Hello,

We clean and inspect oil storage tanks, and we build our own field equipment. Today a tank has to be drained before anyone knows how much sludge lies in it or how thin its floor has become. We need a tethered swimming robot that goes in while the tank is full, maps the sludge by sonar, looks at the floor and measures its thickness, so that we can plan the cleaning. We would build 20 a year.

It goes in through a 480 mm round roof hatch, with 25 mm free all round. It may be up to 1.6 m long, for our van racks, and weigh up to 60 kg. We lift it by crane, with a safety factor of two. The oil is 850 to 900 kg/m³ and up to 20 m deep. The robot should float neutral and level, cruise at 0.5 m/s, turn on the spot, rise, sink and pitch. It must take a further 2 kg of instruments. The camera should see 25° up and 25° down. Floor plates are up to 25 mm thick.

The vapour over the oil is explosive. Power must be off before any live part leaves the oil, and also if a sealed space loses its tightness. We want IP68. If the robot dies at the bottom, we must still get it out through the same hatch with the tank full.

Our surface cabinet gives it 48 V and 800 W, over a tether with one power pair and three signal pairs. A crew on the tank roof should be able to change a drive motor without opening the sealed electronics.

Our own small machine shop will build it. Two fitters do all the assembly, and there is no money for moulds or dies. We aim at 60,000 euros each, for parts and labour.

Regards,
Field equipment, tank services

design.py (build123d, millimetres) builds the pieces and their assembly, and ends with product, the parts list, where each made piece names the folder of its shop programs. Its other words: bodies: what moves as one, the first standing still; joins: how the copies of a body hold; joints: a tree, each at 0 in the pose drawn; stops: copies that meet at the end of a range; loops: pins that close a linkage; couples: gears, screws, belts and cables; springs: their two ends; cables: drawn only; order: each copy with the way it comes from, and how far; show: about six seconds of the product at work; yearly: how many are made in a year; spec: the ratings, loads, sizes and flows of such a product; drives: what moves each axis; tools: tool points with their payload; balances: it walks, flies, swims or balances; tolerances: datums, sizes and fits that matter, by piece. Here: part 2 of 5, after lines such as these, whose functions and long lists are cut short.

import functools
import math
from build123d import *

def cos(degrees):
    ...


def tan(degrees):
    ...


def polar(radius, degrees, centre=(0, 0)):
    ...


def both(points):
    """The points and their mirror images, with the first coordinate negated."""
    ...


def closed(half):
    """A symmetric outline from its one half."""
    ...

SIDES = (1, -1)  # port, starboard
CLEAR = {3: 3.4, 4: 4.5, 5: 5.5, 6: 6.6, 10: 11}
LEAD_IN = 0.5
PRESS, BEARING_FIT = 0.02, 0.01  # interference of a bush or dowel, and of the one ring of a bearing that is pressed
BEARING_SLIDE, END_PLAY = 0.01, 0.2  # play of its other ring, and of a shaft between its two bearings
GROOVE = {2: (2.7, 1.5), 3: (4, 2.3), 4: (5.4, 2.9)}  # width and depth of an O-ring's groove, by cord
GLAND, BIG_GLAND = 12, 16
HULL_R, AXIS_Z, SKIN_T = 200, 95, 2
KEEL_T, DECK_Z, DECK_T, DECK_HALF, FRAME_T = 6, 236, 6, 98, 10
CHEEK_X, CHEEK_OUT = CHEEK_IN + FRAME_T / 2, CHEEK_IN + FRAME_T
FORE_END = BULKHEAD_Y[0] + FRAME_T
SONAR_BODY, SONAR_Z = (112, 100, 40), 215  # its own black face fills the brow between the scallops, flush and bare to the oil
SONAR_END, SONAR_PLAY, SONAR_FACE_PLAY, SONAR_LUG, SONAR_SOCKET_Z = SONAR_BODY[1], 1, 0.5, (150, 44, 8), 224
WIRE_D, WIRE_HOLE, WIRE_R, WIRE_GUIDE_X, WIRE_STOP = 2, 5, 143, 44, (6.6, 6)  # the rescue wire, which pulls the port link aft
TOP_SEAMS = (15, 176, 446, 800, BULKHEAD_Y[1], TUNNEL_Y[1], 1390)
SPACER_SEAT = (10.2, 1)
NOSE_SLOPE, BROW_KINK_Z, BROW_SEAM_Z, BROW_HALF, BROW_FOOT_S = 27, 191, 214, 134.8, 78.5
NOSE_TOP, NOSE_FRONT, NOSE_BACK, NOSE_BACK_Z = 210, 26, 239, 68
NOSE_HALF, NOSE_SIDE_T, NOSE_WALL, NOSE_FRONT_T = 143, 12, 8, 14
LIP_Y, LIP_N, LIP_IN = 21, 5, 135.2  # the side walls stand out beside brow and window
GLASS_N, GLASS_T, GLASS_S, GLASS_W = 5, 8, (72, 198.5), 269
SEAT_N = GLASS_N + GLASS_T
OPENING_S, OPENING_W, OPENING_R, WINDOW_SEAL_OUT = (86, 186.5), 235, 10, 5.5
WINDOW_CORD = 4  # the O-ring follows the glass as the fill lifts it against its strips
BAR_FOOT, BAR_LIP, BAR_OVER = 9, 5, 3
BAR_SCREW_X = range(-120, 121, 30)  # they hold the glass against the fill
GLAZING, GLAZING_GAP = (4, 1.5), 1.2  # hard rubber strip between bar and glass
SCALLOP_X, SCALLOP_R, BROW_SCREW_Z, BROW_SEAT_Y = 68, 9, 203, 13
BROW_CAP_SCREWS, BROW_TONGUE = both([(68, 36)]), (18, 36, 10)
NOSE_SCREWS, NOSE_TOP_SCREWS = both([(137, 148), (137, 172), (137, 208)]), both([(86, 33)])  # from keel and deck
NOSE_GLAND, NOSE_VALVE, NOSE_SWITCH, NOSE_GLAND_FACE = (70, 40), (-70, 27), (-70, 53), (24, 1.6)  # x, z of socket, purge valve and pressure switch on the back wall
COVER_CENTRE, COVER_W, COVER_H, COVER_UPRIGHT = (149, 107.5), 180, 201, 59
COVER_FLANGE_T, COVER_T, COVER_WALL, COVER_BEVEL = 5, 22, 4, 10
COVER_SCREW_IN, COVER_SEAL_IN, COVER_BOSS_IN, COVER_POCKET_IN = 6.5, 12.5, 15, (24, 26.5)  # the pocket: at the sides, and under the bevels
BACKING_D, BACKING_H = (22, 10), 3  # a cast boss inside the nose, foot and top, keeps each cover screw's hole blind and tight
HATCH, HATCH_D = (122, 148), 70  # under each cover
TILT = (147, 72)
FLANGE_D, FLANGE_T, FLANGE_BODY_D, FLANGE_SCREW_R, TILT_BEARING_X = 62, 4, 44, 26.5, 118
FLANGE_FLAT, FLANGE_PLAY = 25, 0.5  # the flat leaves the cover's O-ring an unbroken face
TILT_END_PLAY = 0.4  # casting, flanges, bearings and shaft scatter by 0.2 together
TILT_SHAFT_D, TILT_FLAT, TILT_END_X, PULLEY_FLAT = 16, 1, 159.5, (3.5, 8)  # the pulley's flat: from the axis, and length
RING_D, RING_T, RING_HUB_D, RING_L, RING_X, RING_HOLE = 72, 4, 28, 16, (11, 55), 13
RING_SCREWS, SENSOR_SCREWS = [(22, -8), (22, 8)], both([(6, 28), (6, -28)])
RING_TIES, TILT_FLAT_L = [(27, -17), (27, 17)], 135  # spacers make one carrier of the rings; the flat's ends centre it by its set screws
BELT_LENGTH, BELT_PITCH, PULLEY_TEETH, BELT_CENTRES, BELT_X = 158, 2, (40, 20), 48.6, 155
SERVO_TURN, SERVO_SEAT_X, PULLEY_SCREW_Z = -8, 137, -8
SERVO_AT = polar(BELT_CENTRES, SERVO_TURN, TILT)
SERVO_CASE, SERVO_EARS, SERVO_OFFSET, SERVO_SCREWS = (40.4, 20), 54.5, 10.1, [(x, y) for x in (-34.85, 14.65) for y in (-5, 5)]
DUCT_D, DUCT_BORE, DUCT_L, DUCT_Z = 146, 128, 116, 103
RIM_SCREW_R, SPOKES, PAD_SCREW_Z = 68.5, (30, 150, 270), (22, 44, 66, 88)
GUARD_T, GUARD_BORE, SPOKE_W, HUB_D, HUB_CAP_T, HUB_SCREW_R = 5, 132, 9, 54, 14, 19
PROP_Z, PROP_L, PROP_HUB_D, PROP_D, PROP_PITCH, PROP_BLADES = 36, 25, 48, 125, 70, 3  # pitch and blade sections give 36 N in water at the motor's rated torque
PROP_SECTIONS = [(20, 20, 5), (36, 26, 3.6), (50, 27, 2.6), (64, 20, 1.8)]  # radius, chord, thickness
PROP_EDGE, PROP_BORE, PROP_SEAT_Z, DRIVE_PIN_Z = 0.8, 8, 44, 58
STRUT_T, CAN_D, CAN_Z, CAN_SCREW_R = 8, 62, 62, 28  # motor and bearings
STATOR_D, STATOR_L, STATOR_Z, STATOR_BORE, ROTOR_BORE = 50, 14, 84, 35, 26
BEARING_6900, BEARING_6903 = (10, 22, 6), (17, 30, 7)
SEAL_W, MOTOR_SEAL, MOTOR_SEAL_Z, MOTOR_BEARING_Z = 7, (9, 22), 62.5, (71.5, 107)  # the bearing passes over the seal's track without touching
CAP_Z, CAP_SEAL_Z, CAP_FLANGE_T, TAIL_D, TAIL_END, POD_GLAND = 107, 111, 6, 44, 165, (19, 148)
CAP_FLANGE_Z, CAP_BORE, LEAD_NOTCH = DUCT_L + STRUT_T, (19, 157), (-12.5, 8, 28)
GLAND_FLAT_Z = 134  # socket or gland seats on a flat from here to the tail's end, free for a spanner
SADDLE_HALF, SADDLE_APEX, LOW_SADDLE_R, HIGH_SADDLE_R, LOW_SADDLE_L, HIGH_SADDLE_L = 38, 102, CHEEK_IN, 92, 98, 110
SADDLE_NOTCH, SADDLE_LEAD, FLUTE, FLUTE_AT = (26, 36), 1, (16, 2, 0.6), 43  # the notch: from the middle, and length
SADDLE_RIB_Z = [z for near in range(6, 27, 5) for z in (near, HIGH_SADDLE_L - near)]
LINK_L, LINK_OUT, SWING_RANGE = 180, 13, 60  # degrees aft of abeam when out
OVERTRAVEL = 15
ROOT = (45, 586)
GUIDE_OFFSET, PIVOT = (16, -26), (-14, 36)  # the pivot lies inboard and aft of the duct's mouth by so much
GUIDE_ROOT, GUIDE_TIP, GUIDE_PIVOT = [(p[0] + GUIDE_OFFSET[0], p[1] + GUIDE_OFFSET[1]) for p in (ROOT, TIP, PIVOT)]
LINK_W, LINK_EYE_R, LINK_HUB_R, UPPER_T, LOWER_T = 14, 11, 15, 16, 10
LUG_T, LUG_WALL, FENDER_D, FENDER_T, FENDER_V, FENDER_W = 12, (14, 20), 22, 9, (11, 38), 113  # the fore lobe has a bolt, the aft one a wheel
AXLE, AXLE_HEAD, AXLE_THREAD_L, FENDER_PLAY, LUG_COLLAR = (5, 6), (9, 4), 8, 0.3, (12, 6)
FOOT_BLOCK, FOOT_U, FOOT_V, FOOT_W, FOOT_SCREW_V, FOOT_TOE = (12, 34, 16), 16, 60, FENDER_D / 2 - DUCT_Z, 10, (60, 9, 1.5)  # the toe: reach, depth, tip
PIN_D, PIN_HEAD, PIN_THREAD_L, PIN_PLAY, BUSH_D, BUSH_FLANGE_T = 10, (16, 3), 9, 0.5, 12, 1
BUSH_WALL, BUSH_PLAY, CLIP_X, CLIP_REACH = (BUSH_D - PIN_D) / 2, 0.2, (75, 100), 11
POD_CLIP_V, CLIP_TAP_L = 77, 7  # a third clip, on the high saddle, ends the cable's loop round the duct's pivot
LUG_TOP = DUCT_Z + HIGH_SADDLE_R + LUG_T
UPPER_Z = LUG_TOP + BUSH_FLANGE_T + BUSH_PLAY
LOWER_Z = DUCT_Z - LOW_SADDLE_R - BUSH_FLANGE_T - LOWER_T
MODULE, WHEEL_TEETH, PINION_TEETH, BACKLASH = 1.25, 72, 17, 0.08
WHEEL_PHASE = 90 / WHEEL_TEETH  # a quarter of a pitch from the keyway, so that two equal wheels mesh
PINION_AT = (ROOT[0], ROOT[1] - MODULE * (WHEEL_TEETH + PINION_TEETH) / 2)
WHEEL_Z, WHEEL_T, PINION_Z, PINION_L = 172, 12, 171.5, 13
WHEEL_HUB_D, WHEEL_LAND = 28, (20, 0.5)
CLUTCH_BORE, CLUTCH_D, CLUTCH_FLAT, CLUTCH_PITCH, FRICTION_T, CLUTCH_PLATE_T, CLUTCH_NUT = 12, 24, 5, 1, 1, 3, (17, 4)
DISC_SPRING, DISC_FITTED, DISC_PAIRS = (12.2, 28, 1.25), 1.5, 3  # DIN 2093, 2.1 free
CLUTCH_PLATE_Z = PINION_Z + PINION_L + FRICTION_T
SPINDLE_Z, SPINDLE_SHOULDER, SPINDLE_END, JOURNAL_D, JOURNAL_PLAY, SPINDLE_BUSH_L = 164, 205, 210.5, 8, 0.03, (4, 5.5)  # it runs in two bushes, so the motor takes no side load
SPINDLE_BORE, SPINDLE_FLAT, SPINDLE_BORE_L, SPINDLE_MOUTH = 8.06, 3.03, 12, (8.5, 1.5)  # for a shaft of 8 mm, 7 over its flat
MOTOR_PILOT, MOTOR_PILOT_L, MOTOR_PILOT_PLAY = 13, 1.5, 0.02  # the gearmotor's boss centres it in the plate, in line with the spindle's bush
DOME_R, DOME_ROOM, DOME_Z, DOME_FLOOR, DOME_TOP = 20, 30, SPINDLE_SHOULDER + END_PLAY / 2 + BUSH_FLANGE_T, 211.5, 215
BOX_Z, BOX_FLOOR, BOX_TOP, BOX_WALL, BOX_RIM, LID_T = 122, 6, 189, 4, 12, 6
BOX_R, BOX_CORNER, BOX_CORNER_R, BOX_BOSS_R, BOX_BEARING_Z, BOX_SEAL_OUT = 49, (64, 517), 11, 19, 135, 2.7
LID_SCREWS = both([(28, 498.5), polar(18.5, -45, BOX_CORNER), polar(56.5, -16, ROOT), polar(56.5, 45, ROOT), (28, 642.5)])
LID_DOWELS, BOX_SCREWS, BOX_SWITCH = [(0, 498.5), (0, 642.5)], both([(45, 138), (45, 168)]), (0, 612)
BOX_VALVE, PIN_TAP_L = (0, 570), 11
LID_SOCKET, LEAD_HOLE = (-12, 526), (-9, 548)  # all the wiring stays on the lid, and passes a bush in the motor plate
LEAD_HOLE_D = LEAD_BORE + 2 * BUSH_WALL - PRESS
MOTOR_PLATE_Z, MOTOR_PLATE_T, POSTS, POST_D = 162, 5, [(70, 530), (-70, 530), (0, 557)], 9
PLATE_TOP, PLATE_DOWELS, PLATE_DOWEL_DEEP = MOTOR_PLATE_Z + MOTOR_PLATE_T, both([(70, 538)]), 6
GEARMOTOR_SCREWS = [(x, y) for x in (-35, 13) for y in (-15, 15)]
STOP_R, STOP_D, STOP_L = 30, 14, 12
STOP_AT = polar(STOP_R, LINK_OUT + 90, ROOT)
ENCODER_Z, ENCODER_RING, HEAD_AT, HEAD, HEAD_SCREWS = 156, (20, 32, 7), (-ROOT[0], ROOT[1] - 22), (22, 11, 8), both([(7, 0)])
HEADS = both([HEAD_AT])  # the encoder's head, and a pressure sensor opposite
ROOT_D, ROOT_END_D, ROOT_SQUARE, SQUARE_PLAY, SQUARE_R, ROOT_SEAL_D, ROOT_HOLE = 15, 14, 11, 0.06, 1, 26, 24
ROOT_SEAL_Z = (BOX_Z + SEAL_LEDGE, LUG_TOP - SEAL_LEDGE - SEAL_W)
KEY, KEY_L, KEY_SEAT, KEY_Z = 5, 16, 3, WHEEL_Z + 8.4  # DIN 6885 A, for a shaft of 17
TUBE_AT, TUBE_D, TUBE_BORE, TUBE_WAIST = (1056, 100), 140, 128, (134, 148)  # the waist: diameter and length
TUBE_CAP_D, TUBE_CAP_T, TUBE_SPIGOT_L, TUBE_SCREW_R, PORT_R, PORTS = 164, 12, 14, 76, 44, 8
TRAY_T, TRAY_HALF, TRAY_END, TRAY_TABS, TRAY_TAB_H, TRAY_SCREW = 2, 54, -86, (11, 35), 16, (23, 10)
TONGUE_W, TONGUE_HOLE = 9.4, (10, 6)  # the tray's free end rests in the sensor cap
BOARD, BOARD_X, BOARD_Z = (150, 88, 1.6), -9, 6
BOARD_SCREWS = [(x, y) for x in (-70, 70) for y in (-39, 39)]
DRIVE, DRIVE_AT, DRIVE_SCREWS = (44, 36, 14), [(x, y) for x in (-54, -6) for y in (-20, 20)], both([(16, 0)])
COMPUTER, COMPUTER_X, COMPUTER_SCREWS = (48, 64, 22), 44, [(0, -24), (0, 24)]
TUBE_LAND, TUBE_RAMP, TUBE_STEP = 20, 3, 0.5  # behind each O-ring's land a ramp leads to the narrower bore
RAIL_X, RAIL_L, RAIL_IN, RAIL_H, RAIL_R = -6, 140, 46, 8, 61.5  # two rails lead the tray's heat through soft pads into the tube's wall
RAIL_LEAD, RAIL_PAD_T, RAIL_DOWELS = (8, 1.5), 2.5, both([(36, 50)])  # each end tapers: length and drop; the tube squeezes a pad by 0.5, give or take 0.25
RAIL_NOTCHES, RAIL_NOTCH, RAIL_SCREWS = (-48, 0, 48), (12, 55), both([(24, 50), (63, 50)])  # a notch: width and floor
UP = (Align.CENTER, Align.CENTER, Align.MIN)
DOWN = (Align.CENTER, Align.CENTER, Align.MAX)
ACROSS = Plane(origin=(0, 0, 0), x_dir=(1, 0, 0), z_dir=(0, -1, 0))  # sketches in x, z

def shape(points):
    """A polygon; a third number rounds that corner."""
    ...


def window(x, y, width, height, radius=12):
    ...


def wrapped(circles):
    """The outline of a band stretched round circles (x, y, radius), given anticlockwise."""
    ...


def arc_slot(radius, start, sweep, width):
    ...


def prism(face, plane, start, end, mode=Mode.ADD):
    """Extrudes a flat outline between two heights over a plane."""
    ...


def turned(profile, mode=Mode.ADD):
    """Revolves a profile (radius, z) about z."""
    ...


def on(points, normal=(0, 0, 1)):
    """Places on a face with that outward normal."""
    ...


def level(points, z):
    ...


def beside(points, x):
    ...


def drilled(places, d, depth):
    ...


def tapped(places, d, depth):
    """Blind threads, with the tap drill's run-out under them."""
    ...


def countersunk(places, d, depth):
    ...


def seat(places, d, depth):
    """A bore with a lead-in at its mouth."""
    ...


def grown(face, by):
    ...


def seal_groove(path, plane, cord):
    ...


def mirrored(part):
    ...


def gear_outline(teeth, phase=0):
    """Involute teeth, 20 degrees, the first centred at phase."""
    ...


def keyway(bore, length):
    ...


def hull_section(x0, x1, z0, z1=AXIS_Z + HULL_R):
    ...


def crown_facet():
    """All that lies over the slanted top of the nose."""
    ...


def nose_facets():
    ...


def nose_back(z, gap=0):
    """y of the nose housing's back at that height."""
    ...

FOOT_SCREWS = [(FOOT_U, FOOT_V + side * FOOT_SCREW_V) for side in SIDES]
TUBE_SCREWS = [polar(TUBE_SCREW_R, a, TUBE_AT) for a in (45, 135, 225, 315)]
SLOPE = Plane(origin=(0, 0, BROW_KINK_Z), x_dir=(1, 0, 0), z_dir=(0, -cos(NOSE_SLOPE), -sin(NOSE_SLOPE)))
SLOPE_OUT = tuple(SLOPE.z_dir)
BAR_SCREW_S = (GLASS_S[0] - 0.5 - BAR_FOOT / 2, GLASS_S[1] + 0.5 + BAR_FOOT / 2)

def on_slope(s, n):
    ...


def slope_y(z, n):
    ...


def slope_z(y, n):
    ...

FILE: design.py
def nose_outline(front, n, radius=None, wall=0):
    """The housing's side view, with its upright face at front and its slanted face at n."""
    top, bottom, r = NOSE_TOP - wall, KEEL_T + wall, (radius,) if radius else ()
    back = lambda z: nose_back(z, -wall / cos(NOSE_SLOPE))
    return [(front, top, *r), (front, slope_z(front, n), *r), (slope_y(bottom, n), bottom, *r), (back(0), bottom, *(r if wall else ())), (back(0), NOSE_BACK_Z, *r), (back(top), top, *(r if wall else ()))]


def nose_room():
    half = NOSE_HALF - NOSE_SIDE_T
    with BuildPart() as room:
        prism(shape(nose_outline(NOSE_FRONT + NOSE_FRONT_T, SEAT_N + NOSE_SIDE_T, 8, NOSE_WALL)), Plane.YZ, -half, half)
        fillet(room.edges().filter_by(Plane.YZ), 4)
        with Locations(*[place for side in SIDES for place in on(beside(COVER_SCREWS, side * half), (-side, 0, 0))]):
            Cone(*[d / 2 for d in BACKING_D], BACKING_H, align=UP, mode=Mode.SUBTRACT)
    return room.part


def window_opening():
    return window(0, -sum(OPENING_S) / 2, OPENING_W, OPENING_S[1] - OPENING_S[0], OPENING_R)


def cover_corners(inset, end_inset=None):
    """The six corners of a cover's outline, set in by so much."""
    w, h = COVER_W / 2 - inset, COVER_H / 2 - (end_inset or inset)
    kink = COVER_H / 2 - COVER_UPRIGHT + inset * tan(NOSE_SLOPE / 2)
    half = [(-w, h), (-w, kink), (-w + (kink + h) * tan(NOSE_SLOPE), -h)]
    return half + [(-y, -z) for y, z in half]


def cover_outline(inset, radius):
    return shape([(y, z, radius) for y, z in cover_corners(inset)])


def cover_screws():
    corners = cover_corners(COVER_SCREW_IN + 1)[:1] + cover_corners(COVER_SCREW_IN)[1:2] + cover_corners(COVER_SCREW_IN + 0.5)[2:4]
    line = cover_corners(COVER_SCREW_IN)
    between = [tuple(a + (b - a) * k / count for a, b in zip(line[side], line[side + 1])) for side, count in enumerate((2, 4, 2)) for k in range(1, count)]
    half = corners[:3] + between
    return half + [(-y, -z) for y, z in half]


COVER_SCREWS = [(COVER_CENTRE[0] + y, COVER_CENTRE[1] + z) for y, z in cover_screws()]
FLANGE_SCREWS = [polar(FLANGE_SCREW_R, a) for a in (45, 135, 225, 315)]
FLANGE_SEATS = [Plane(origin=(side * NOSE_HALF, *TILT), x_dir=SLOPE_OUT, z_dir=(side, 0, 0)) for side in SIDES]
SERVO_PLACE = Plane(origin=(SERVO_SEAT_X, *SERVO_AT), x_dir=(0, 0, 1), z_dir=(1, 0, 0))


def flange_recess():
    """Its flat lies at +x."""
    with BuildSketch() as recess:
        Circle(FLANGE_D / 2 + FLANGE_PLAY)
        with Locations((FLANGE_FLAT + FLANGE_PLAY, 0)):
            Rectangle(FLANGE_D, FLANGE_D, align=(Align.MIN, Align.CENTER), mode=Mode.SUBTRACT)
        fillet(recess.vertices().group_by(Axis.X)[-1], 6.5)
    return recess.face()


def make_nose_housing():
    with BuildPart() as housing:
        prism(shape(nose_outline(LIP_Y, LIP_N, 5)), Plane.YZ, -NOSE_HALF, NOSE_HALF)
        face = nose_outline(NOSE_FRONT, SEAT_N)
        prism(shape([*face[:3], (0, KEEL_T), (0, NOSE_TOP)]), Plane.YZ, -LIP_IN, LIP_IN, Mode.SUBTRACT)
        add(nose_room(), mode=Mode.SUBTRACT)
        # window
        prism(window_opening(), SLOPE, -SEAT_N - NOSE_SIDE_T - 1, 0, Mode.SUBTRACT)
        seal_groove(grown(window_opening(), WINDOW_SEAL_OUT), SLOPE.offset(-SEAT_N), WINDOW_CORD)
        tapped(on([(x, *on_slope(s, SEAT_N)) for x in BAR_SCREW_X for s in BAR_SCREW_S], SLOPE_OUT), 3, 6.5)
        tapped(on(both([(SCALLOP_X, NOSE_FRONT, BROW_SCREW_Z)]), (0, -1, 0)), 4, 8.5)
        # side walls
        for side, flange_seat in zip(SIDES, FLANGE_SEATS):
            x, out = side * NOSE_HALF, (side, 0, 0)
            drilled(on(beside([HATCH], x), out), HATCH_D, NOSE_SIDE_T)
            prism(flange_recess(), flange_seat, -FLANGE_T, 0, Mode.SUBTRACT)
            drilled(on(beside([TILT], x), out), FLANGE_BODY_D, NOSE_SIDE_T)
            drilled([flange_seat.location * Pos(p) for p in FLANGE_SCREWS], 3, NOSE_SIDE_T)
            tapped(on(beside(COVER_SCREWS, x), out), 4, 8)
        prism(window(-SERVO_OFFSET, 0, SERVO_EARS + 3, SERVO_CASE[1] + 3, 3.5), SERVO_PLACE, 0, NOSE_SIDE_T, Mode.SUBTRACT)
        prism(window(-SERVO_OFFSET, 0, SERVO_CASE[0] + 2, SERVO_CASE[1] + 2, 3.2), SERVO_PLACE, SERVO_SEAT_X - NOSE_HALF, 0, Mode.SUBTRACT)
        drilled([SERVO_PLACE.location * Pos(x, y) for x, y in SERVO_SCREWS], 3, NOSE_HALF - SERVO_SEAT_X)
        tapped(on(level(NOSE_SCREWS, KEEL_T), (0, 0, -1)), 5, 12)
        tapped(on(level(NOSE_TOP_SCREWS, NOSE_TOP)), 5, 10)
        drilled(on(level(NOSE_TOP_SCREWS, NOSE_TOP)), *SPACER_SEAT)
        ports = on([(x, NOSE_BACK, z) for x, z in (NOSE_GLAND, NOSE_VALVE, NOSE_SWITCH)], (0, 1, 0))
        drilled(ports, *NOSE_GLAND_FACE)
        drilled(ports, GLAND, NOSE_SIDE_T)
    return housing.part


@functools.cache
def make_port_cover():
    """Drawn in the hull's y and z about its centre; the sealing face lies on z = 0."""
    top = COVER_H / 2 - COVER_BOSS_IN
    with BuildPart() as cover:
        prism(cover_outline(COVER_BOSS_IN, 3), Plane.XY, 0, COVER_T)
        for side in SIDES:  # bevels at top and bottom
            prism(shape([(side * top, COVER_T - COVER_BEVEL), (side * (top - COVER_BEVEL), COVER_T), (side * top, COVER_T)]), Plane.YZ, -COVER_W, COVER_W, Mode.SUBTRACT)
        prism(cover_outline(0, 8), Plane.XY, 0, COVER_FLANGE_T)
        prism(shape([(y, z, 9) for y, z in cover_corners(*COVER_POCKET_IN)]), Plane.XY, 0, COVER_T - COVER_WALL, Mode.SUBTRACT)  # room for the belt
        seal_groove(cover_outline(COVER_SEAL_IN, 8), Plane.XY.offset(GROOVE[2][1]), 2)
        drilled(on(level(cover_screws(), COVER_FLANGE_T)), CLEAR[4], COVER_FLANGE_T)
    return cover.part


def make_starboard_cover():
    return mirrored(make_port_cover())


def make_window_bar():
    """Lies along x; its foot stands on z = 0 about the screws, and its lip reaches over the glass at -y."""
    half, top, under = BAR_FOOT / 2, GLASS_T + BAR_OVER, GLASS_T + GLAZING_GAP
    with BuildPart() as bar:
        prism(shape([(half, 0), (half, top), (-half - BAR_LIP, top), (-half - BAR_LIP, under), (-half, under), (-half, 0)]), Plane.YZ, -GLASS_W / 2, GLASS_W / 2)
        countersunk(on([(x, 0, top) for x in BAR_SCREW_X]), 3, top)
    return bar.part


def scallop(start, shoulder, tip):
    """The two upright grooves in the brow: round from start to shoulder, and running out at tip."""
    with BuildPart() as groove:
        with BuildSketch(Plane.XZ):
            with BuildLine():
                Polyline((0, tip), (0, start), (SCALLOP_R, start), (SCALLOP_R, shoulder))
                TangentArc((SCALLOP_R, shoulder), (0, tip), tangent=(0, shoulder - start))
            make_face()
        revolve(axis=Axis.Z)
    return [Pos(x, -1) * groove.part for x in (-SCALLOP_X, SCALLOP_X)]


def make_brow():
    lip, step = GLASS_N - BAR_OVER - 0.2, BAR_SCREW_S[0] - BAR_FOOT / 2 - 0.5
    outline = [(0, BROW_SEAM_Z - 0.3), (0, BROW_KINK_Z), on_slope(BROW_FOOT_S, 0), on_slope(BROW_FOOT_S, lip), on_slope(step, lip), on_slope(step, SEAT_N - 0.2),
               (NOSE_FRONT, slope_z(NOSE_FRONT, SEAT_N - 0.2)), (NOSE_FRONT, NOSE_TOP), (TOP_SEAMS[0], NOSE_TOP), (TOP_SEAMS[0], BROW_SEAM_Z - 0.3)]
    with BuildPart() as brow:
        prism(shape(outline), Plane.YZ, -BROW_HALF, BROW_HALF)
        prism(window(0, -36, 48, 44, 2), SLOPE, -3, 0, Mode.SUBTRACT)  # recess for the badge
        for x, width in ((0, 104), *both([(106, 48)])):  # pockets
            prism(window(x, 188, width, 36, 4), ACROSS, -NOSE_FRONT, -15, Mode.SUBTRACT)
        add(scallop(BROW_SEAM_Z - 3, BROW_SEAM_Z - 5, 195), mode=Mode.SUBTRACT)
        screws = on(both([(SCALLOP_X, 0, BROW_SCREW_Z)]), (0, -1, 0))
        drilled(screws, 8, BROW_SEAT_Y)
        drilled(screws, CLEAR[4], NOSE_FRONT)
    return brow.part


def make_brow_cap():
    with BuildPart() as cap:
        prism(hull_section(-HULL_R, HULL_R, BROW_SEAM_Z), ACROSS, -TOP_SEAMS[0], 0)
        prism(crown_facet(), Plane.YZ, -HULL_R, HULL_R, Mode.SUBTRACT)
        nose_facets()
        width, length, thick = BROW_TONGUE
        for x, _ in BROW_CAP_SCREWS:  # tongues under the deck
            prism(window(x, TOP_SEAMS[0] - 3 + length / 2, width, length, 3), Plane.XY, DECK_Z - thick, DECK_Z)
        drilled(on(level(BROW_CAP_SCREWS, DECK_Z)), 5, thick)
        prism(window(0, SONAR_Z, SONAR_BODY[0] + 2 * SONAR_FACE_PLAY, 2 * (SONAR_BODY[2] + SONAR_FACE_PLAY), 1), ACROSS, -TOP_SEAMS[0], 0, Mode.SUBTRACT)  # the sonar's opening
        add(scallop(BROW_SEAM_Z + 2, 238, 256), mode=Mode.SUBTRACT)
    return cap.part


def bearing_flange_profile():
    """z runs outward from the bearing's inner face."""
    race, width, length, c = (BEARING_6900[1] - BEARING_FIT) / 2, BEARING_6900[2], NOSE_HALF - TILT_BEARING_X, LEAD_IN
    body, rim, face = FLANGE_BODY_D / 2 - 0.02, FLANGE_D / 2, length - FLANGE_T
    return [(race + c, 0), (15 - c, 0), (15, c), (15, width), (body - 1, width), (body, width + 1), (body, face), (rim, face), (rim, length), (9.5, length), (9.5, width), (race, width), (race, c)]


def make_bearing_flange():
    with BuildPart() as flange:
        turned(bearing_flange_profile())
        with Locations((FLANGE_FLAT, 0, 0)):
            Box(FLANGE_D, FLANGE_D, NOSE_HALF, align=(Align.MIN, Align.CENTER, Align.MIN), mode=Mode.SUBTRACT)
        countersunk(on(level(FLANGE_SCREWS, NOSE_HALF - TILT_BEARING_X)), 3, FLANGE_T)
    return flange.part


def tilt_shaft_profile():
    r, journal, c, x = TILT_SHAFT_D / 2, (BEARING_6900[0] - BEARING_SLIDE) / 2, LEAD_IN, TILT_BEARING_X - TILT_END_PLAY / 2
    end = TILT_BEARING_X + BEARING_6900[2] + 1
    return [(0, -end), (journal - c, -end), (journal, c - end), (journal, -x), (6.5, -x), (6.5, 2 - x), (r - c, 2 - x), (r, 2 + c - x),
            (r, x - 2 - c), (r - c, x - 2), (6.5, x - 2), (6.5, x), (journal, x), (journal, end), (3.99, end + 1), (3.99, TILT_END_X - c), (3.5, TILT_END_X), (0, TILT_END_X)]


def make_tilt_shaft():
    """z runs to port; the flats for the set screws face +x."""
    with BuildPart() as shaft:
        turned(tilt_shaft_profile())
        with Locations((TILT_SHAFT_D / 2 - TILT_FLAT, 0, 0)):
            Box(5, 20, TILT_FLAT_L, align=(Align.MIN, Align.CENTER, Align.CENTER), mode=Mode.SUBTRACT)
        with Locations((PULLEY_FLAT[0], 0, BELT_X + PULLEY_SCREW_Z)):
            Box(5, 20, PULLEY_FLAT[1], align=(Align.MIN, Align.CENTER, Align.CENTER), mode=Mode.SUBTRACT)
    return shaft.part


def carrier_ring_profile():
    bore, hub, c = TILT_SHAFT_D / 2 + 0.025, RING_HUB_D / 2, LEAD_IN
    return [(bore + c, 0), (RING_D / 2, 0), (RING_D / 2, RING_T), (hub, RING_T), (hub, RING_L - c), (hub - c, RING_L), (bore + c, RING_L), (bore, RING_L - c), (bore, c)]


def make_carrier_ring():
    """+x looks forward; the hub stands on the plate."""
    with BuildPart() as ring:
        turned(carrier_ring_profile())
        prism(arc_slot(24, 128, 104, 15), Plane.XY, 0, RING_T, Mode.SUBTRACT)
        drilled(on(level([polar(25, a) for a in (-50, 50)], RING_T)), RING_HOLE, RING_T)
        drilled(on(level(RING_SCREWS + SENSOR_SCREWS + RING_TIES, RING_T)), CLEAR[3], RING_T)
        drilled(on([(RING_HUB_D / 2, 0, (RING_T + RING_L) / 2)], (1, 0, 0)), 4, RING_HUB_D / 2)
    return ring.part


# ---------------------------------------------------------------- thruster

RIM_SCREWS = [polar(RIM_SCREW_R, a) for a in SPOKES]
HUB_SCREWS = [polar(HUB_SCREW_R, a) for a in (45, 135, 225, 315)]
CAN_SCREWS = [polar(CAN_SCREW_R, a) for a in (45, 135, 225, 315)]


def duct_profile():
    r, bore, c = DUCT_D / 2, DUCT_BORE / 2, LEAD_IN
    return [(bore + 1, 0), (r - c, 0), (r, c), (r, DUCT_L - c), (r - c, DUCT_L), (bore + c, DUCT_L), (bore, DUCT_L - c), (bore, 4)]


def make_duct():
    r, bore = DUCT_D / 2, DUCT_BORE / 2
    with BuildPart() as duct:
        turned(duct_profile())
        tapped(on(level(RIM_SCREWS, 0), (0, 0, -1)), 4, 10)
        tapped(on(level(RIM_SCREWS, DUCT_L)), 4, 10)
        for side in SIDES:  # four-screw pads
            drilled(on([(0, side * r, z) for z in PAD_SCREW_Z], (0, side, 0)), 4, r - bore + 1)
    return duct.part


def make_guard():
    with BuildPart() as guard:
        with BuildSketch(Plane.XY.offset(-GUARD_T)):
            Circle(DUCT_D / 2)
            Circle(GUARD_BORE / 2, mode=Mode.SUBTRACT)
            with Locations(*RIM_SCREWS):
                Circle(SPOKE_W / 2 - 0.2)
            for a in SPOKES:
                Rectangle(RIM_SCREW_R, SPOKE_W, rotation=a, align=(Align.MIN, Align.CENTER))
        extrude(amount=GUARD_T)
        for a in SPOKES:  # a web behind each spoke
            prism(shape([(HUB_D / 2 - 2, 0), (DUCT_BORE / 2 - 1, 0), (HUB_D / 2 - 2, 14)]), Plane.XZ.rotated((0, 0, a)), -2, 2)
        turned([(0, -GUARD_T), (HUB_D / 2, -GUARD_T), (HUB_D / 2, 14), (PROP_HUB_D / 2, PROP_Z - 2), (0, PROP_Z - 2)])
        drilled(on([(0, 0, PROP_Z)]), 24, 50)  # a socket wrench reaches the propeller's nut
        drilled(on([(0, 0, PROP_Z)]), PROP_HUB_D - 6, PROP_Z - 14)
        drilled(on(level(RIM_SCREWS, 0)), CLEAR[4], GUARD_T)
        drilled(on(level(HUB_SCREWS, 14)), 2.8, 20)
    return guard.part


HUB_SEAT_T = 11


def make_hub_cap():
    """Its back lies on z = 0, and its dome points to +z."""
    with BuildPart() as cap:
        with BuildSketch(Plane.XZ):
            with BuildLine():
                Polyline((0, HUB_CAP_T + 3), (0, 0), (HUB_D / 2, 0), (HUB_D / 2, 5))
                JernArc((HUB_D / 2, 5), (0, 1), 8, 76)
                rim = polar(8, 76, (HUB_D / 2 - 8, 5))
                TangentArc((0, HUB_CAP_T + 3), rim, tangent=(1, 0))
            make_face()
        revolve(axis=Axis.Z)
        drilled(on(level(HUB_SCREWS, HUB_CAP_T + 3)), 7.4, HUB_CAP_T + 3 - HUB_SEAT_T)
        drilled(on(level(HUB_SCREWS, HUB_SEAT_T)), 4, HUB_SEAT_T)
    return cap.part


@functools.cache
def make_right_propeller():
    middle, end = PROP_Z + PROP_L / 2, PROP_Z + PROP_L
    with BuildPart() as blade:
        for r, chord, thick in PROP_SECTIONS:
            with BuildSketch(Plane.YZ.offset(r)):
                with BuildLine(Location((0, middle), math.degrees(math.atan(PROP_PITCH / (2 * math.pi * r))))):
                    for face in SIDES:
                        ThreePointArc((-chord / 2, face * PROP_EDGE / 2), (0, face * thick / 2), (chord / 2, face * PROP_EDGE / 2))
                        Line((face * chord / 2, -PROP_EDGE / 2), (face * chord / 2, PROP_EDGE / 2))
                make_face()
        loft()
        turned([(PROP_D / 2, 0), (DUCT_D, 0), (DUCT_D, DUCT_L), (PROP_D / 2, DUCT_L)], Mode.SUBTRACT)
    with BuildPart() as propeller:
        turned([(0, PROP_Z), (PROP_HUB_D / 2, PROP_Z), (PROP_HUB_D / 2, end), (0, end)])
        with PolarLocations(0, PROP_BLADES):
            add(blade.part)
        seat(on([(0, 0, end)]), PROP_BORE + 0.2, PROP_L)
        drilled(on([(0, 0, PROP_Z)], (0, 0, -1)), 20, PROP_SEAT_Z - PROP_Z)
        with Locations((0, 0, DRIVE_PIN_Z - 1.5)):
            Box(21, 3.2, 10, align=UP, mode=Mode.SUBTRACT)  # slot for the drive pin
    return propeller.part


def make_left_propeller():
    return mirrored(make_right_propeller())


def make_struts():
    with BuildPart() as struts:
        with BuildSketch() as plate:
            Circle(DUCT_BORE / 2)
            Circle(CAN_D / 2 + 1, mode=Mode.SUBTRACT)
            for a in SPOKES:
                Rectangle(DUCT_D, SPOKE_W, rotation=a, align=(Align.MIN, Align.CENTER), mode=Mode.SUBTRACT)
            fillet(plate.vertices().filter_by(lambda v: abs(v.Y) > 1e-6), 6)
        Cylinder(DUCT_D / 2, STRUT_T, align=UP)
        extrude(plate.sketch, amount=STRUT_T, mode=Mode.SUBTRACT)
        seat(on([(0, 0, STRUT_T)]), STATOR_D + 0.05, STRUT_T)
        drilled(on(level(RIM_SCREWS, STRUT_T)), CLEAR[4], STRUT_T)
        drilled(on(level(CAN_SCREWS, STRUT_T)), CLEAR[3], STRUT_T)
    return struts.part

def motor_can_profile():
    """Outside from nose to tail, then the bores from tail to nose."""
    outside, width, seal = BEARING_6900[1] + BEARING_SLIDE, BEARING_6900[2], (MOTOR_SEAL[1] - BEARING_FIT) / 2
    r, bore, c = CAN_D / 2, STATOR_D / 2 + 0.025, LEAD_IN
    front, seal_end = MOTOR_BEARING_Z[0], MOTOR_SEAL_Z + SEAL_W
    return [(seal + c, CAN_Z), (PROP_HUB_D / 2, CAN_Z), (r, CAN_Z + 14), (r, DUCT_L),
            (bore + 0.6, DUCT_L), (bore, DUCT_L - 1.6), (bore, STATOR_Z), (bore - 1.2, STATOR_Z), (bore - 1.2, front + width + c), (outside / 2 + c, front + width + c),
            (outside / 2, front + width), (outside / 2, front), (9.5, front), (9.5, seal_end), (seal, seal_end), (seal, CAN_Z + c)]


def make_motor_can():
    with BuildPart() as can:
        turned(motor_can_profile())
        tapped(on(level(CAN_SCREWS, DUCT_L)), 3, 8)
    return can.part


def motor_cap_profile():
    outside, width = BEARING_6900[1] - BEARING_FIT, BEARING_6900[2]
    spigot, (groove, deep), top = STATOR_D / 2 - 0.02, GROOVE[2], CAP_FLANGE_Z + CAP_FLANGE_T
    return [(outside / 2 + LEAD_IN, CAP_Z), (spigot - LEAD_IN, CAP_Z), (spigot, CAP_Z + LEAD_IN), (spigot, CAP_SEAL_Z - groove / 2), (STATOR_D / 2 - deep, CAP_SEAL_Z - groove / 2),
            (STATOR_D / 2 - deep, CAP_SEAL_Z + groove / 2), (spigot, CAP_SEAL_Z + groove / 2), (spigot, CAP_FLANGE_Z), (CAN_D / 2, CAP_FLANGE_Z), (CAN_D / 2, top), (TAIL_D / 2, top),
            (TAIL_D / 2, TAIL_END, 7), (0, TAIL_END), (0, CAP_BORE[1]), (CAP_BORE[0] / 2, CAP_BORE[1]), (CAP_BORE[0] / 2, CAP_Z + width), (outside / 2, CAP_Z + width), (outside / 2, CAP_Z + LEAD_IN)]


def make_motor_cap():
    x, z = POD_GLAND
    with BuildPart() as cap:
        turned(motor_cap_profile())
        with BuildSketch(Plane.XY.offset(CAP_Z)):  # the leads pass beside the bearing
            SlotCenterPoint((LEAD_NOTCH[0] / 2, 0), (0, 0), LEAD_NOTCH[1])
        extrude(amount=LEAD_NOTCH[2], mode=Mode.SUBTRACT)
        drilled(on(level(CAN_SCREWS, CAP_FLANGE_Z + CAP_FLANGE_T)), CLEAR[3], CAP_FLANGE_T)
        with Locations((x, 0, GLAND_FLAT_Z)):
            Box(TAIL_D, TAIL_D, TAIL_END - GLAND_FLAT_Z, align=(Align.MIN, Align.CENTER, Align.MIN), mode=Mode.SUBTRACT)
        drilled(on([(x, 0, z)], (1, 0, 0)), GLAND, x)
        drilled(on([(0, 0, TAIL_END)]), GLAND, TAIL_END - CAP_BORE[1])  # for the leak test, and the fill of insulating oil
    return cap.part


MOTOR_JOURNALS = (BEARING_6900[0] + BEARING_FIT, BEARING_6900[0] - BEARING_SLIDE)


def motor_shaft_profile():
    """The front bearing is pressed on; the rear end slides into the cap's bearing."""
    (journal, tail), c, shoulder, end = [d / 2 for d in MOTOR_JOURNALS], LEAD_IN, MOTOR_BEARING_Z[1] - END_PLAY, MOTOR_BEARING_Z[1] + BEARING_6900[2]
    nose, rotor, front, prop = PROP_SEAT_Z - 11, ROTOR_BORE / 2 - 0.015, MOTOR_BEARING_Z[0] + BEARING_6900[2], PROP_BORE / 2
    z0, z1, track = STATOR_Z - 2, STATOR_Z + STATOR_L + 2, MOTOR_SEAL[0] / 2
    return [(0, nose), (2.3, nose), (3, nose + 0.7), (3, PROP_SEAT_Z + 2), (prop, PROP_SEAT_Z + 3), (prop, CAN_Z - 1), (track, CAN_Z + c),
            (track, MOTOR_BEARING_Z[0] - 2 * c), (journal, MOTOR_BEARING_Z[0]), (journal, front), (6.5, front), (6.5, z0 - 2),
            (rotor + 1, z0 - 2), (rotor + 1, z0), (rotor, z0), (rotor, z1 - c), (rotor - c, z1), (6.5, z1), (6.5, shoulder), (tail, shoulder), (tail, end - 2 * c), (tail - c, end - c), (0, end - c)]


def make_motor_shaft():
    with BuildPart() as shaft:
        turned(motor_shaft_profile())
        drilled(on([(PROP_BORE, 0, DRIVE_PIN_Z)], (1, 0, 0)), 3 - PRESS, 2 * PROP_BORE)
    return shaft.part


def saddle(height, length):
    """Lies on the duct, which runs along y; its flat is at z = height."""
    edge = SADDLE_APEX - SADDLE_HALF
    with BuildPart() as block:
        with BuildSketch(ACROSS):
            add(shape(closed([(SADDLE_APEX - height, height), (SADDLE_HALF, edge), (SADDLE_HALF, 0)])))
            Circle(DUCT_D / 2, mode=Mode.SUBTRACT)
        extrude(amount=-length)
        drilled(on([(0, y, height) for y in PAD_SCREW_Z]), CLEAR[4], height)
    return block.part


def make_high_saddle():
    inner, length = SADDLE_NOTCH
    with BuildPart() as block:
        add(saddle(HIGH_SADDLE_R, HIGH_SADDLE_L))
        countersunk(on([(0, v, HIGH_SADDLE_R) for v in PAD_SCREW_Z[2:]]), 4, HIGH_SADDLE_R)
        tapped(on([(0, POD_CLIP_V, HIGH_SADDLE_R)]), 4, CLIP_TAP_L)
        for side in SIDES:  # a notch, and fine flutes up each flank
            prism(window(side * SADDLE_HALF, HIGH_SADDLE_L / 2, 2 * (SADDLE_HALF - inner), length, 3.5), Plane.XY, 0, HIGH_SADDLE_R, Mode.SUBTRACT)
            flank = Plane(origin=(side * SADDLE_APEX / 2, 0, SADDLE_APEX / 2), x_dir=(0, 1, 0), z_dir=(side, 0, 1))
            with BuildSketch(flank):
                with Locations(*[(v, side * FLUTE_AT) for v in SADDLE_RIB_Z]):
                    SlotOverall(*FLUTE[:2], rotation=90)
            extrude(amount=-FLUTE[2], mode=Mode.SUBTRACT)
    return block.part


def make_low_saddle():
    with BuildPart() as block:
        add(saddle(LOW_SADDLE_R, LOW_SADDLE_L))
        chamfer(block.edges().filter_by(Axis.X).group_by(Axis.Z)[-1].sort_by(Axis.Y)[0], SADDLE_LEAD)  # leads it in between the cheeks
        countersunk(on([(0, v, LOW_SADDLE_R) for v in PAD_SCREW_Z]), 4, LOW_SADDLE_R)
        drilled(on(level(both([PIVOT]), LOW_SADDLE_R)), 6, 20)
        drilled(on(level(both(FOOT_SCREWS), LOW_SADDLE_R)), 4, 20)
    return block.part


@functools.cache
def make_port_lug():
    """x outboard, y aft of the duct's mouth, z up from the saddle."""
    inner, outer = LUG_WALL
    axle = FENDER_W - HIGH_SADDLE_R
    v0, v1, r = FENDER_V[0] - FENDER_D / 2, FENDER_V[1] + FENDER_D / 2 + 4, FENDER_D / 2
    with BuildPart() as lug:
        prism(shape([(-10, v0, 2), (outer, v0), (outer, v1), (-10, v1, 10), (-25, 44, 8), (-25, 28, 8), (-10, 19, 8)]), Plane.XY, 0, LUG_T)
        with BuildSketch(Plane.YZ.offset(inner)) as wall:
            with Locations(*[(v, axle) for v in FENDER_V]):
                Circle(r)
            add(shape([(v0, 0), (v1 - 4, 0), (v1 - 4, axle), (v0, axle)]))
            fillet(wall.vertices().filter_by(lambda p: FENDER_V[0] < p.X < FENDER_V[1] and abs(p.Y - axle) < 0.01), 2.2)
        extrude(amount=outer - inner)
        for v, d in zip(FENDER_V, (6, 4)):
            drilled(on([(outer, v, axle)], (1, 0, 0)), d, outer - inner)
        drilled(on(level([PIVOT, GUIDE_PIVOT], LUG_T)), 6, LUG_T)
        countersunk(on([(0, v, LUG_T) for v in PAD_SCREW_Z[:2]]), 4, LUG_T)
    return lug.part


def make_starboard_lug():
    return mirrored(make_port_lug())


def make_foot_block():
    """Hangs under the low saddle from z = 0, and carries a fender on one face."""
    (w, length, h), (reach, deep, tip) = FOOT_BLOCK, FOOT_TOE
    end = length / 2
    with BuildPart() as block:
        prism(shape([(end, 0), (-end, 0), (-reach, tip - deep), (-reach, -deep), (-end, -deep, 4.5), (-end, -h), (end, -h)]), Plane.YZ, -w / 2, w / 2)
        countersunk(on([(0, side * FOOT_SCREW_V, -h) for side in SIDES], (0, 0, -1)), 4, h)
        drilled(on([(w / 2, 0, FOOT_W + LOW_SADDLE_R)], (1, 0, 0)), 4, w)
    return block.part


FENDER_BORE, FENDER_RECESS, FENDER_WEB = AXLE[0] + 0.2, AXLE_HEAD[0] + 1, AXLE[1] - FENDER_PLAY
FENDER_PROFILE = [(FENDER_BORE / 2, 0), (FENDER_D / 2, 0), (FENDER_D / 2, FENDER_T, 1.5), (FENDER_RECESS / 2, FENDER_T), (FENDER_RECESS / 2, FENDER_WEB), (FENDER_BORE / 2, FENDER_WEB)]


def make_fender():
    """A wheel that runs on a shoulder screw."""
    with BuildPart() as fender:
        turned(FENDER_PROFILE)
    return fender.part


# ---------------------------------------------------------------- links


def link(root_r, thickness, edge_r):
    """Lies along x from its root, on z = 0."""
    with BuildPart() as bar:
        with BuildSketch() as outline:
            Circle(root_r)
            with Locations(Location((LINK_L, 0), 180)):
                Circle(LINK_EYE_R)
            Rectangle(LINK_L, LINK_W, align=(Align.MIN, Align.CENTER))
            fillet(outline.vertices().filter_by(lambda v: abs(abs(v.Y) - LINK_W / 2) < 0.01), 20)
        extrude(amount=thickness)
        fillet(bar.edges().filter_by(Plane.XY), edge_r)
        seat(on([(LINK_L, 0, 0)], (0, 0, -1)), BUSH_D - PRESS, thickness)
    return bar.part


def driven_link(thickness, edge_r):
    with BuildPart() as bar:
        add(link(LINK_HUB_R, thickness, edge_r))
        prism(window(0, 0, ROOT_SQUARE, ROOT_SQUARE, SQUARE_R), Plane.XY, 0, thickness, Mode.SUBTRACT)
    return bar.part


UPPER_EDGE_R, LOWER_EDGE_R = 4, 2


def make_upper_link():
    with BuildPart() as bar:
        add(driven_link(UPPER_T, UPPER_EDGE_R))
        tapped(on([(x, 0, 0) for x in CLIP_X], (0, 0, -1)), 4, CLIP_TAP_L)  # for the cable's clips
        for side in SIDES:  # for the rescue wire
            seat(on([(WIRE_R, side * LINK_W / 2, UPPER_T / 2)], (0, side, 0)), WIRE_D + 1, LINK_W)
    return bar.part


def make_lower_link():
    return driven_link(LOWER_T, LOWER_EDGE_R)


def make_guide_rod():
    with BuildPart() as bar:
        add(link(LINK_EYE_R, UPPER_T, UPPER_EDGE_R))
        seat(on([(0, 0, 0)], (0, 0, -1)), BUSH_D - PRESS, UPPER_T)
    return bar.part


def pivot_pin_profile(thickness):
    """Its shoulder seats on z = 0, with the M6 thread below."""
    r, top, (head, high) = PIN_D / 2 - 0.015, thickness + BUSH_FLANGE_T + PIN_PLAY, PIN_HEAD
    return [(0, -PIN_THREAD_L), (2.3, -PIN_THREAD_L), (3, 0.7 - PIN_THREAD_L), (3, -2), (2.3, -2), (2.3, 0), (r - 0.3, 0), (r, 0.3), (r, top),
            (head / 2, top), (head / 2, top + high - LEAD_IN), (head / 2 - LEAD_IN, top + high), (0, top + high)]


def pivot_pin(thickness):
    profile = pivot_pin_profile(thickness)
    with BuildPart() as pin:
        turned(profile)
        with Locations((0, 0, profile[-1][1])):
            Box(20, 2, 1.5, align=DOWN, mode=Mode.SUBTRACT)
    return pin.part


def make_long_pin():
    return pivot_pin(UPPER_T)


def make_short_pin():
    return pivot_pin(LOWER_T)


# ---------------------------------------------------------------- swing drive


def box_outline(out):
    """The inside of the swing box, grown by so much."""
    (x, y), (cx, cy) = ROOT, BOX_CORNER
    return wrapped([(cx, cy, BOX_CORNER_R + out), (x, y, BOX_R + out), (-x, y, BOX_R + out), (-cx, cy, BOX_CORNER_R + out)])


def box_body(out):
    """The same with the thick front wall that bolts to the bulkhead."""
    (x, y), cx, r = ROOT, BOX_CORNER[0], BOX_CORNER_R + out
    return wrapped([(cx, FORE_END + r, r), (x, y, BOX_R + out), (-x, y, BOX_R + out), (-cx, FORE_END + r, r)])


def make_swing_box():
    outside, width = BEARING_6903[1] + BEARING_SLIDE, BEARING_6903[2]
    with BuildPart() as box:
        prism(box_body(BOX_WALL), Plane.XY, BOX_Z, BOX_TOP)
        prism(box_body(BOX_RIM), Plane.XY, BOX_TOP - BOX_RIM, BOX_TOP)
        prism(box_outline(0), Plane.XY, BOX_Z + BOX_FLOOR, BOX_TOP, Mode.SUBTRACT)
        with Locations(*level(both([ROOT]), BOX_Z)):
            Cylinder(BOX_BOSS_R, BOX_BEARING_Z + width - BOX_Z, align=UP)
        seat(on(level(both([ROOT]), BOX_BEARING_Z + width)), outside, width)
        seat(on(level(both([ROOT]), BOX_BEARING_Z)), ROOT_SEAL_D, BOX_BEARING_Z - ROOT_SEAL_Z[0])
        drilled(on(level(both([ROOT]), BOX_BEARING_Z)), ROOT_HOLE, 20)
        seal_groove(box_outline(BOX_SEAL_OUT), Plane.XY.offset(BOX_TOP), 2)
        tapped(on(level(LID_SCREWS, BOX_TOP)), 4, 7.5)
        drilled(on(level(LID_DOWELS, BOX_TOP)), 4 - PRESS, BOX_RIM - 2)
        tapped(on([(x, FORE_END, z) for x, z in BOX_SCREWS], (0, -1, 0)), 5, 8)
        drilled(on(level([BOX_SWITCH, BOX_VALVE], BOX_Z), (0, 0, -1)), GLAND, BOX_FLOOR)
    return box.part


def make_swing_lid():
    outside, width = BEARING_6903[1] + BEARING_SLIDE, BEARING_6903[2]
    port, starboard = [[(*root, BOX_BOSS_R), (*guide, LINK_EYE_R)] for root, guide in zip(both([ROOT]), both([GUIDE_ROOT]))]
    with BuildPart() as lid:
        prism(box_body(BOX_RIM), Plane.XY, BOX_TOP, BOX_TOP + LID_T)
        for bosses in ([(*PINION_AT, DOME_R), *port[::-1]], starboard):
            prism(wrapped(bosses), Plane.XY, BOX_TOP, LUG_TOP)
        with Locations((*PINION_AT, LUG_TOP)):
            Cylinder(DOME_R, DOME_TOP - LUG_TOP, align=UP)
        with Locations((*POSTS[2], PLATE_TOP)):
            Cylinder(POST_D / 2, BOX_TOP - PLATE_TOP, align=UP)
        for post, dowel in zip(POSTS, PLATE_DOWELS):
            prism(wrapped([(*post, POST_D / 2), (*dowel, POST_D / 2)]), Plane.XY, PLATE_TOP, BOX_TOP)
        with Locations(*level(both([STOP_AT]), BOX_TOP)):
            Cylinder(STOP_D / 2, STOP_L, align=DOWN)  # each wheel's stop, for both ends of the swing
        drilled(on([(*PINION_AT, BOX_TOP)], (0, 0, -1)), DOME_ROOM, DOME_Z - BOX_TOP)
        seat(on([(*PINION_AT, DOME_Z)], (0, 0, -1)), JOURNAL_D + 2 * BUSH_WALL - PRESS, DOME_FLOOR - DOME_Z)
        drilled(on(level(PLATE_DOWELS, PLATE_TOP), (0, 0, -1)), 3 - PRESS, PLATE_DOWEL_DEEP)
        seat(on(level(both([ROOT]), BOX_TOP), (0, 0, -1)), outside, width)
        seat(on(level(both([ROOT]), BOX_TOP + width), (0, 0, -1)), ROOT_SEAL_D, ROOT_SEAL_Z[1] + SEAL_W - BOX_TOP - width)
        drilled(on(level(both([ROOT]), LUG_TOP)), ROOT_HOLE, 20)
        tapped(on(level(both([GUIDE_ROOT]), LUG_TOP)), 6, PIN_TAP_L)
        tapped(on(level(POSTS, PLATE_TOP), (0, 0, -1)), 4, 10)
        drilled(on([(*LID_SOCKET, BOX_TOP + LID_T)]), GLAND, LID_T)
        drilled(on(level(LID_SCREWS, BOX_TOP + LID_T)), CLEAR[4], LID_T)
        drilled(on(level(LID_DOWELS, BOX_TOP + LID_T)), 4.03, LID_T)
    return lid.part


def make_motor_plate():
    px, py = PINION_AT
    with BuildPart() as plate:
        prism(shape(closed([(65, 509, 4), (76, 526, 4), (76, 542, 4), (60, 568, 4)])), Plane.XY, 0, MOTOR_PLATE_T)
        drilled(on([(px, py, MOTOR_PLATE_T)]), MOTOR_PILOT, MOTOR_PLATE_T)
        seat(on([(px, py, MOTOR_PLATE_T)]), CLUTCH_BORE + 2 * BUSH_WALL - PRESS, MOTOR_PLATE_T - MOTOR_PILOT_L - END_PLAY)
        seat(on([(*LEAD_HOLE, MOTOR_PLATE_T)]), LEAD_HOLE_D, MOTOR_PLATE_T)
        drilled(on(level(PLATE_DOWELS, MOTOR_PLATE_T)), 3.03, MOTOR_PLATE_T)
        drilled(on(level(POSTS + [(px + x, py + y) for x, y in GEARMOTOR_SCREWS], MOTOR_PLATE_T)), CLEAR[4], MOTOR_PLATE_T)
        drilled(on([(u + x, v + y, MOTOR_PLATE_T) for u, v in HEADS for x, y in HEAD_SCREWS]), CLEAR[3], MOTOR_PLATE_T)
    return plate.part


def root_shaft_profile():
    """The bearings pass over the seals' tracks without touching."""
    r, journal, end, tip, c = ROOT_D / 2, (BEARING_6903[0] + BEARING_FIT) / 2, ROOT_END_D / 2, ROOT_SQUARE / 2 - LEAD_IN, 1.2
    z0, z1, low = LOWER_Z + 0.3, UPPER_Z + UPPER_T - 0.3, LOWER_Z + LOWER_T
    shoulder, collar, top, ring = BOX_BEARING_Z + BEARING_6903[2], ENCODER_Z + ENCODER_RING[2], BOX_TOP + BEARING_6903[2], ENCODER_RING[0] / 2 - 0.02
    return [(0, z0), (tip, z0), (end, z0 + c), (end, low), (r, low + 1.5), (r, BOX_BEARING_Z - 2), (journal, BOX_BEARING_Z), (journal, shoulder), (ring, shoulder), (ring, collar), (ring + 1.5, collar), (ring + 1.5, WHEEL_Z),
            (journal, WHEEL_Z), (journal, top), (r, top + 2), (r, UPPER_Z - 1), (end, UPPER_Z), (end, z1 - c), (tip, z1), (0, z1)]


ROOT_FLAT, KEY_FLOOR = (ROOT_SQUARE - SQUARE_PLAY) / 2, BEARING_6903[0] / 2 - KEY_SEAT


def make_root_shaft():
    profile = root_shaft_profile()
    with BuildPart() as shaft:
        turned(profile)
        for z, length in ((LOWER_Z, LOWER_T), (UPPER_Z, UPPER_T)):  # a square for each link
            with Locations((0, 0, z)):
                with PolarLocations(ROOT_FLAT, 4):
                    Box(5, ROOT_END_D, length, align=(Align.MIN, Align.CENTER, Align.MIN), mode=Mode.SUBTRACT)
        with BuildSketch(Plane.YZ.offset(KEY_FLOOR)):
            with Locations((0, KEY_Z)):
                SlotOverall(KEY_L, KEY, rotation=90)
        extrude(amount=KEY, mode=Mode.SUBTRACT)
        tapped(on([(0, 0, profile[0][1])], (0, 0, -1)), 4, 10)
        tapped(on([(0, 0, profile[-1][1])]), 4, 10)
    return shaft.part


def tip_radius(teeth):
    return MODULE * (teeth + 2) / 2


def gear(blank, teeth, phase, z0, z1):
    with BuildPart() as wheel:
        turned([(min(r, MODULE * (teeth - 2.6) / 2), z) for r, z in blank])
        prism(gear_outline(teeth, phase) - Face(Wire.make_circle(MODULE * (teeth - 4) / 2)), Plane.XY, z0, z1)
    return wheel.part


def wheel_profile():
    """Only the land at the hub's end meets the bearing, at its inner ring."""
    r, tip, hub, land, end = (BEARING_6903[0] + 0.03) / 2, tip_radius(WHEEL_TEETH), WHEEL_HUB_D / 2, WHEEL_LAND[0] / 2, BOX_TOP - WHEEL_Z - END_PLAY
    return [(r + LEAD_IN, 0), (tip, 0), (tip, WHEEL_T), (hub, WHEEL_T), (hub, end - WHEEL_LAND[1]), (land, end - WHEEL_LAND[1]), (land, end), (r, end), (r, LEAD_IN)]


def make_swing_wheel():
    with BuildPart() as wheel:
        add(gear(wheel_profile(), WHEEL_TEETH, WHEEL_PHASE, 0, WHEEL_T))
        keyway(BEARING_6903[0], BOX_TOP - WHEEL_Z)
        for start in (90 - SWING_RANGE, 270 - OVERTRAVEL):  # a stop of the lid runs in the first to port, and in the second to starboard
            prism(arc_slot(STOP_R, start, SWING_RANGE + OVERTRAVEL, STOP_D + 0.6), Plane.XY, 0, WHEEL_T, Mode.SUBTRACT)
    return wheel.part


def pinion_profile():
    r, tip = CLUTCH_BORE / 2, tip_radius(PINION_TEETH)
    return [(r, 0), (tip, 0), (tip, PINION_L), (r, PINION_L)]


def make_pinion():
    return gear(pinion_profile(), PINION_TEETH, 0, 0, PINION_L)


def flatted_bore(d, flat):
    with BuildSketch() as bore:
        Circle(d / 2)
        with Locations((flat, 0)):
            Rectangle(d, d, align=(Align.MIN, Align.CENTER), mode=Mode.SUBTRACT)
    return bore.face()


SPINDLE_BORE_Z = SPINDLE_Z + SPINDLE_MOUTH[1]
SPINDLE_PILOT = (2 * round(SPINDLE_FLAT), SPINDLE_BORE_Z + SPINDLE_BORE_L + 3)  # diameter and end, with room for the broach's chips
SPINDLE_FLANGE_Z, SPINDLE_FLAT_Z = PLATE_TOP + BUSH_FLANGE_T + END_PLAY / 2, CLUTCH_PLATE_Z - FRICTION_T / 2


def spindle_profile():
    r, journal, rim, c, face = (CLUTCH_BORE - JOURNAL_PLAY) / 2, (JOURNAL_D - JOURNAL_PLAY) / 2, CLUTCH_D / 2, LEAD_IN, PINION_Z - FRICTION_T
    mouth, (pilot, end) = SPINDLE_MOUTH[0] / 2, SPINDLE_PILOT
    return [(mouth, SPINDLE_Z), (r - c, SPINDLE_Z), (r, SPINDLE_Z + c), (r, SPINDLE_FLANGE_Z), (rim, SPINDLE_FLANGE_Z), (rim, face), (r, face), (r, SPINDLE_SHOULDER - c), (r - c, SPINDLE_SHOULDER),
            (journal, SPINDLE_SHOULDER), (journal, SPINDLE_END - c), (journal - c, SPINDLE_END), (0, SPINDLE_END), (0, end), (pilot / 2, end), (pilot / 2, SPINDLE_BORE_Z), (mouth, SPINDLE_BORE_Z)]


def make_clutch_spindle():
    """The motor's shaft drives it from below; the flat on its M12 x 1 thread drives the clutch's plate."""
    with BuildPart() as spindle:
        turned(spindle_profile())
        prism(flatted_bore(SPINDLE_BORE, SPINDLE_FLAT), Plane.XY, SPINDLE_BORE_Z, SPINDLE_BORE_Z + SPINDLE_BORE_L, Mode.SUBTRACT)
        with Locations((CLUTCH_FLAT, 0, SPINDLE_FLAT_Z)):
            Box(CLUTCH_BORE, CLUTCH_BORE, SPINDLE_END - SPINDLE_FLAT_Z, align=(Align.MIN, Align.CENTER, Align.MIN), mode=Mode.SUBTRACT)
    return spindle.part


def clutch_plate_bore():
    return flatted_bore(CLUTCH_BORE + 0.05, CLUTCH_FLAT + 0.05)


def make_clutch_plate():
    with BuildPart() as plate:
        Cylinder(DISC_SPRING[1] / 2, CLUTCH_PLATE_T, align=UP)
        prism(clutch_plate_bore(), Plane.XY, 0, CLUTCH_PLATE_T, Mode.SUBTRACT)
    return plate.part


# ---------------------------------------------------------------- electronics

PORT_HOLES = [polar(PORT_R, (k + 0.25) * 360 / PORTS) for k in range(PORTS)]
CAP_SCREWS = [(y - TUBE_AT[0], z - TUBE_AT[1]) for y, z in TUBE_SCREWS]


def tube_profile():
    r, bore, h = TUBE_D / 2, TUBE_BORE / 2, CHEEK_OUT
    waist, shoulder = TUBE_WAIST[0] / 2, TUBE_WAIST[1] / 2
    half = [(bore - TUBE_STEP, h - TUBE_LAND - TUBE_RAMP), (bore, h - TUBE_LAND), (bore, h - 2), (bore + 0.8, h), (r - LEAD_IN, h), (r, h - LEAD_IN), (r, shoulder), (waist, shoulder)]
    return half + [(x, -z) for x, z in reversed(half)]


def make_electronics_tube():
    with BuildPart() as tube:
        turned(tube_profile())
    return tube.part


def tube_cap_profile():
    """The flange seats on z = 0, with the spigot below."""
    spigot, (groove, deep), middle = TUBE_BORE / 2 - 0.04, GROOVE[3], -TUBE_SPIGOT_L / 2
    return [(0, 0), (spigot - 6, 0), (spigot - 6, -TUBE_SPIGOT_L), (spigot - 1, -TUBE_SPIGOT_L), (spigot, 1 - TUBE_SPIGOT_L), (spigot, middle - groove / 2), (TUBE_BORE / 2 - deep, middle - groove / 2),
            (TUBE_BORE / 2 - deep, middle + groove / 2), (spigot, middle + groove / 2), (spigot, 0), (TUBE_CAP_D / 2, 0), (TUBE_CAP_D / 2, TUBE_CAP_T / 2), (TUBE_D / 2 - 2, TUBE_CAP_T / 2), (TUBE_D / 2 - 8, TUBE_CAP_T), (0, TUBE_CAP_T)]


def tube_cap(ports):
    with BuildPart() as cap:
        turned(tube_cap_profile())
        drilled(on(level(CAP_SCREWS, TUBE_CAP_T)), CLEAR[5], TUBE_CAP_T)
        drilled(on(level(ports, TUBE_CAP_T)), GLAND, TUBE_CAP_T)
    return cap.part


def make_gland_cap():
    with BuildPart() as cap:
        add(tube_cap(PORT_HOLES))
        drilled(on([(0, 0, TUBE_CAP_T)]), BIG_GLAND, TUBE_CAP_T)
        tapped(on(level(both([TRAY_SCREW]), 0), (0, 0, -1)), 4, 7.5)
    return cap.part


SENSOR_PORT, PURGE_PORT, SWITCH_PORT = (0, -19), (0, -44), (0, 25)


def make_sensor_cap():
    with BuildPart() as cap:
        add(tube_cap([SENSOR_PORT, PURGE_PORT, SWITCH_PORT]))
        drilled(on([(0, -TRAY_T / 2, 0)], (0, 0, -1)), *TONGUE_HOLE)
    return cap.part


TRAY_SCREWS = [(x + u, y + v) for x, y in DRIVE_AT for u, v in DRIVE_SCREWS] + [(COMPUTER_X + u, v) for u, v in COMPUTER_SCREWS]
STANDOFFS = [(BOARD_X + x, y) for x, y in BOARD_SCREWS]
RAIL_HOLES, RAIL_PINS = [[(RAIL_X + side * x, side * y) for side in SIDES for x, y in holes] for holes in (RAIL_SCREWS, RAIL_DOWELS)]
TRAY_PIN_HOLES, TRAY_PIN_SLOTS = [[(x, y) for x, y in RAIL_PINS if side * (x - RAIL_X) > 0] for side in SIDES]
TRAY_BEND_X = CHEEK_OUT - 2 * TRAY_T
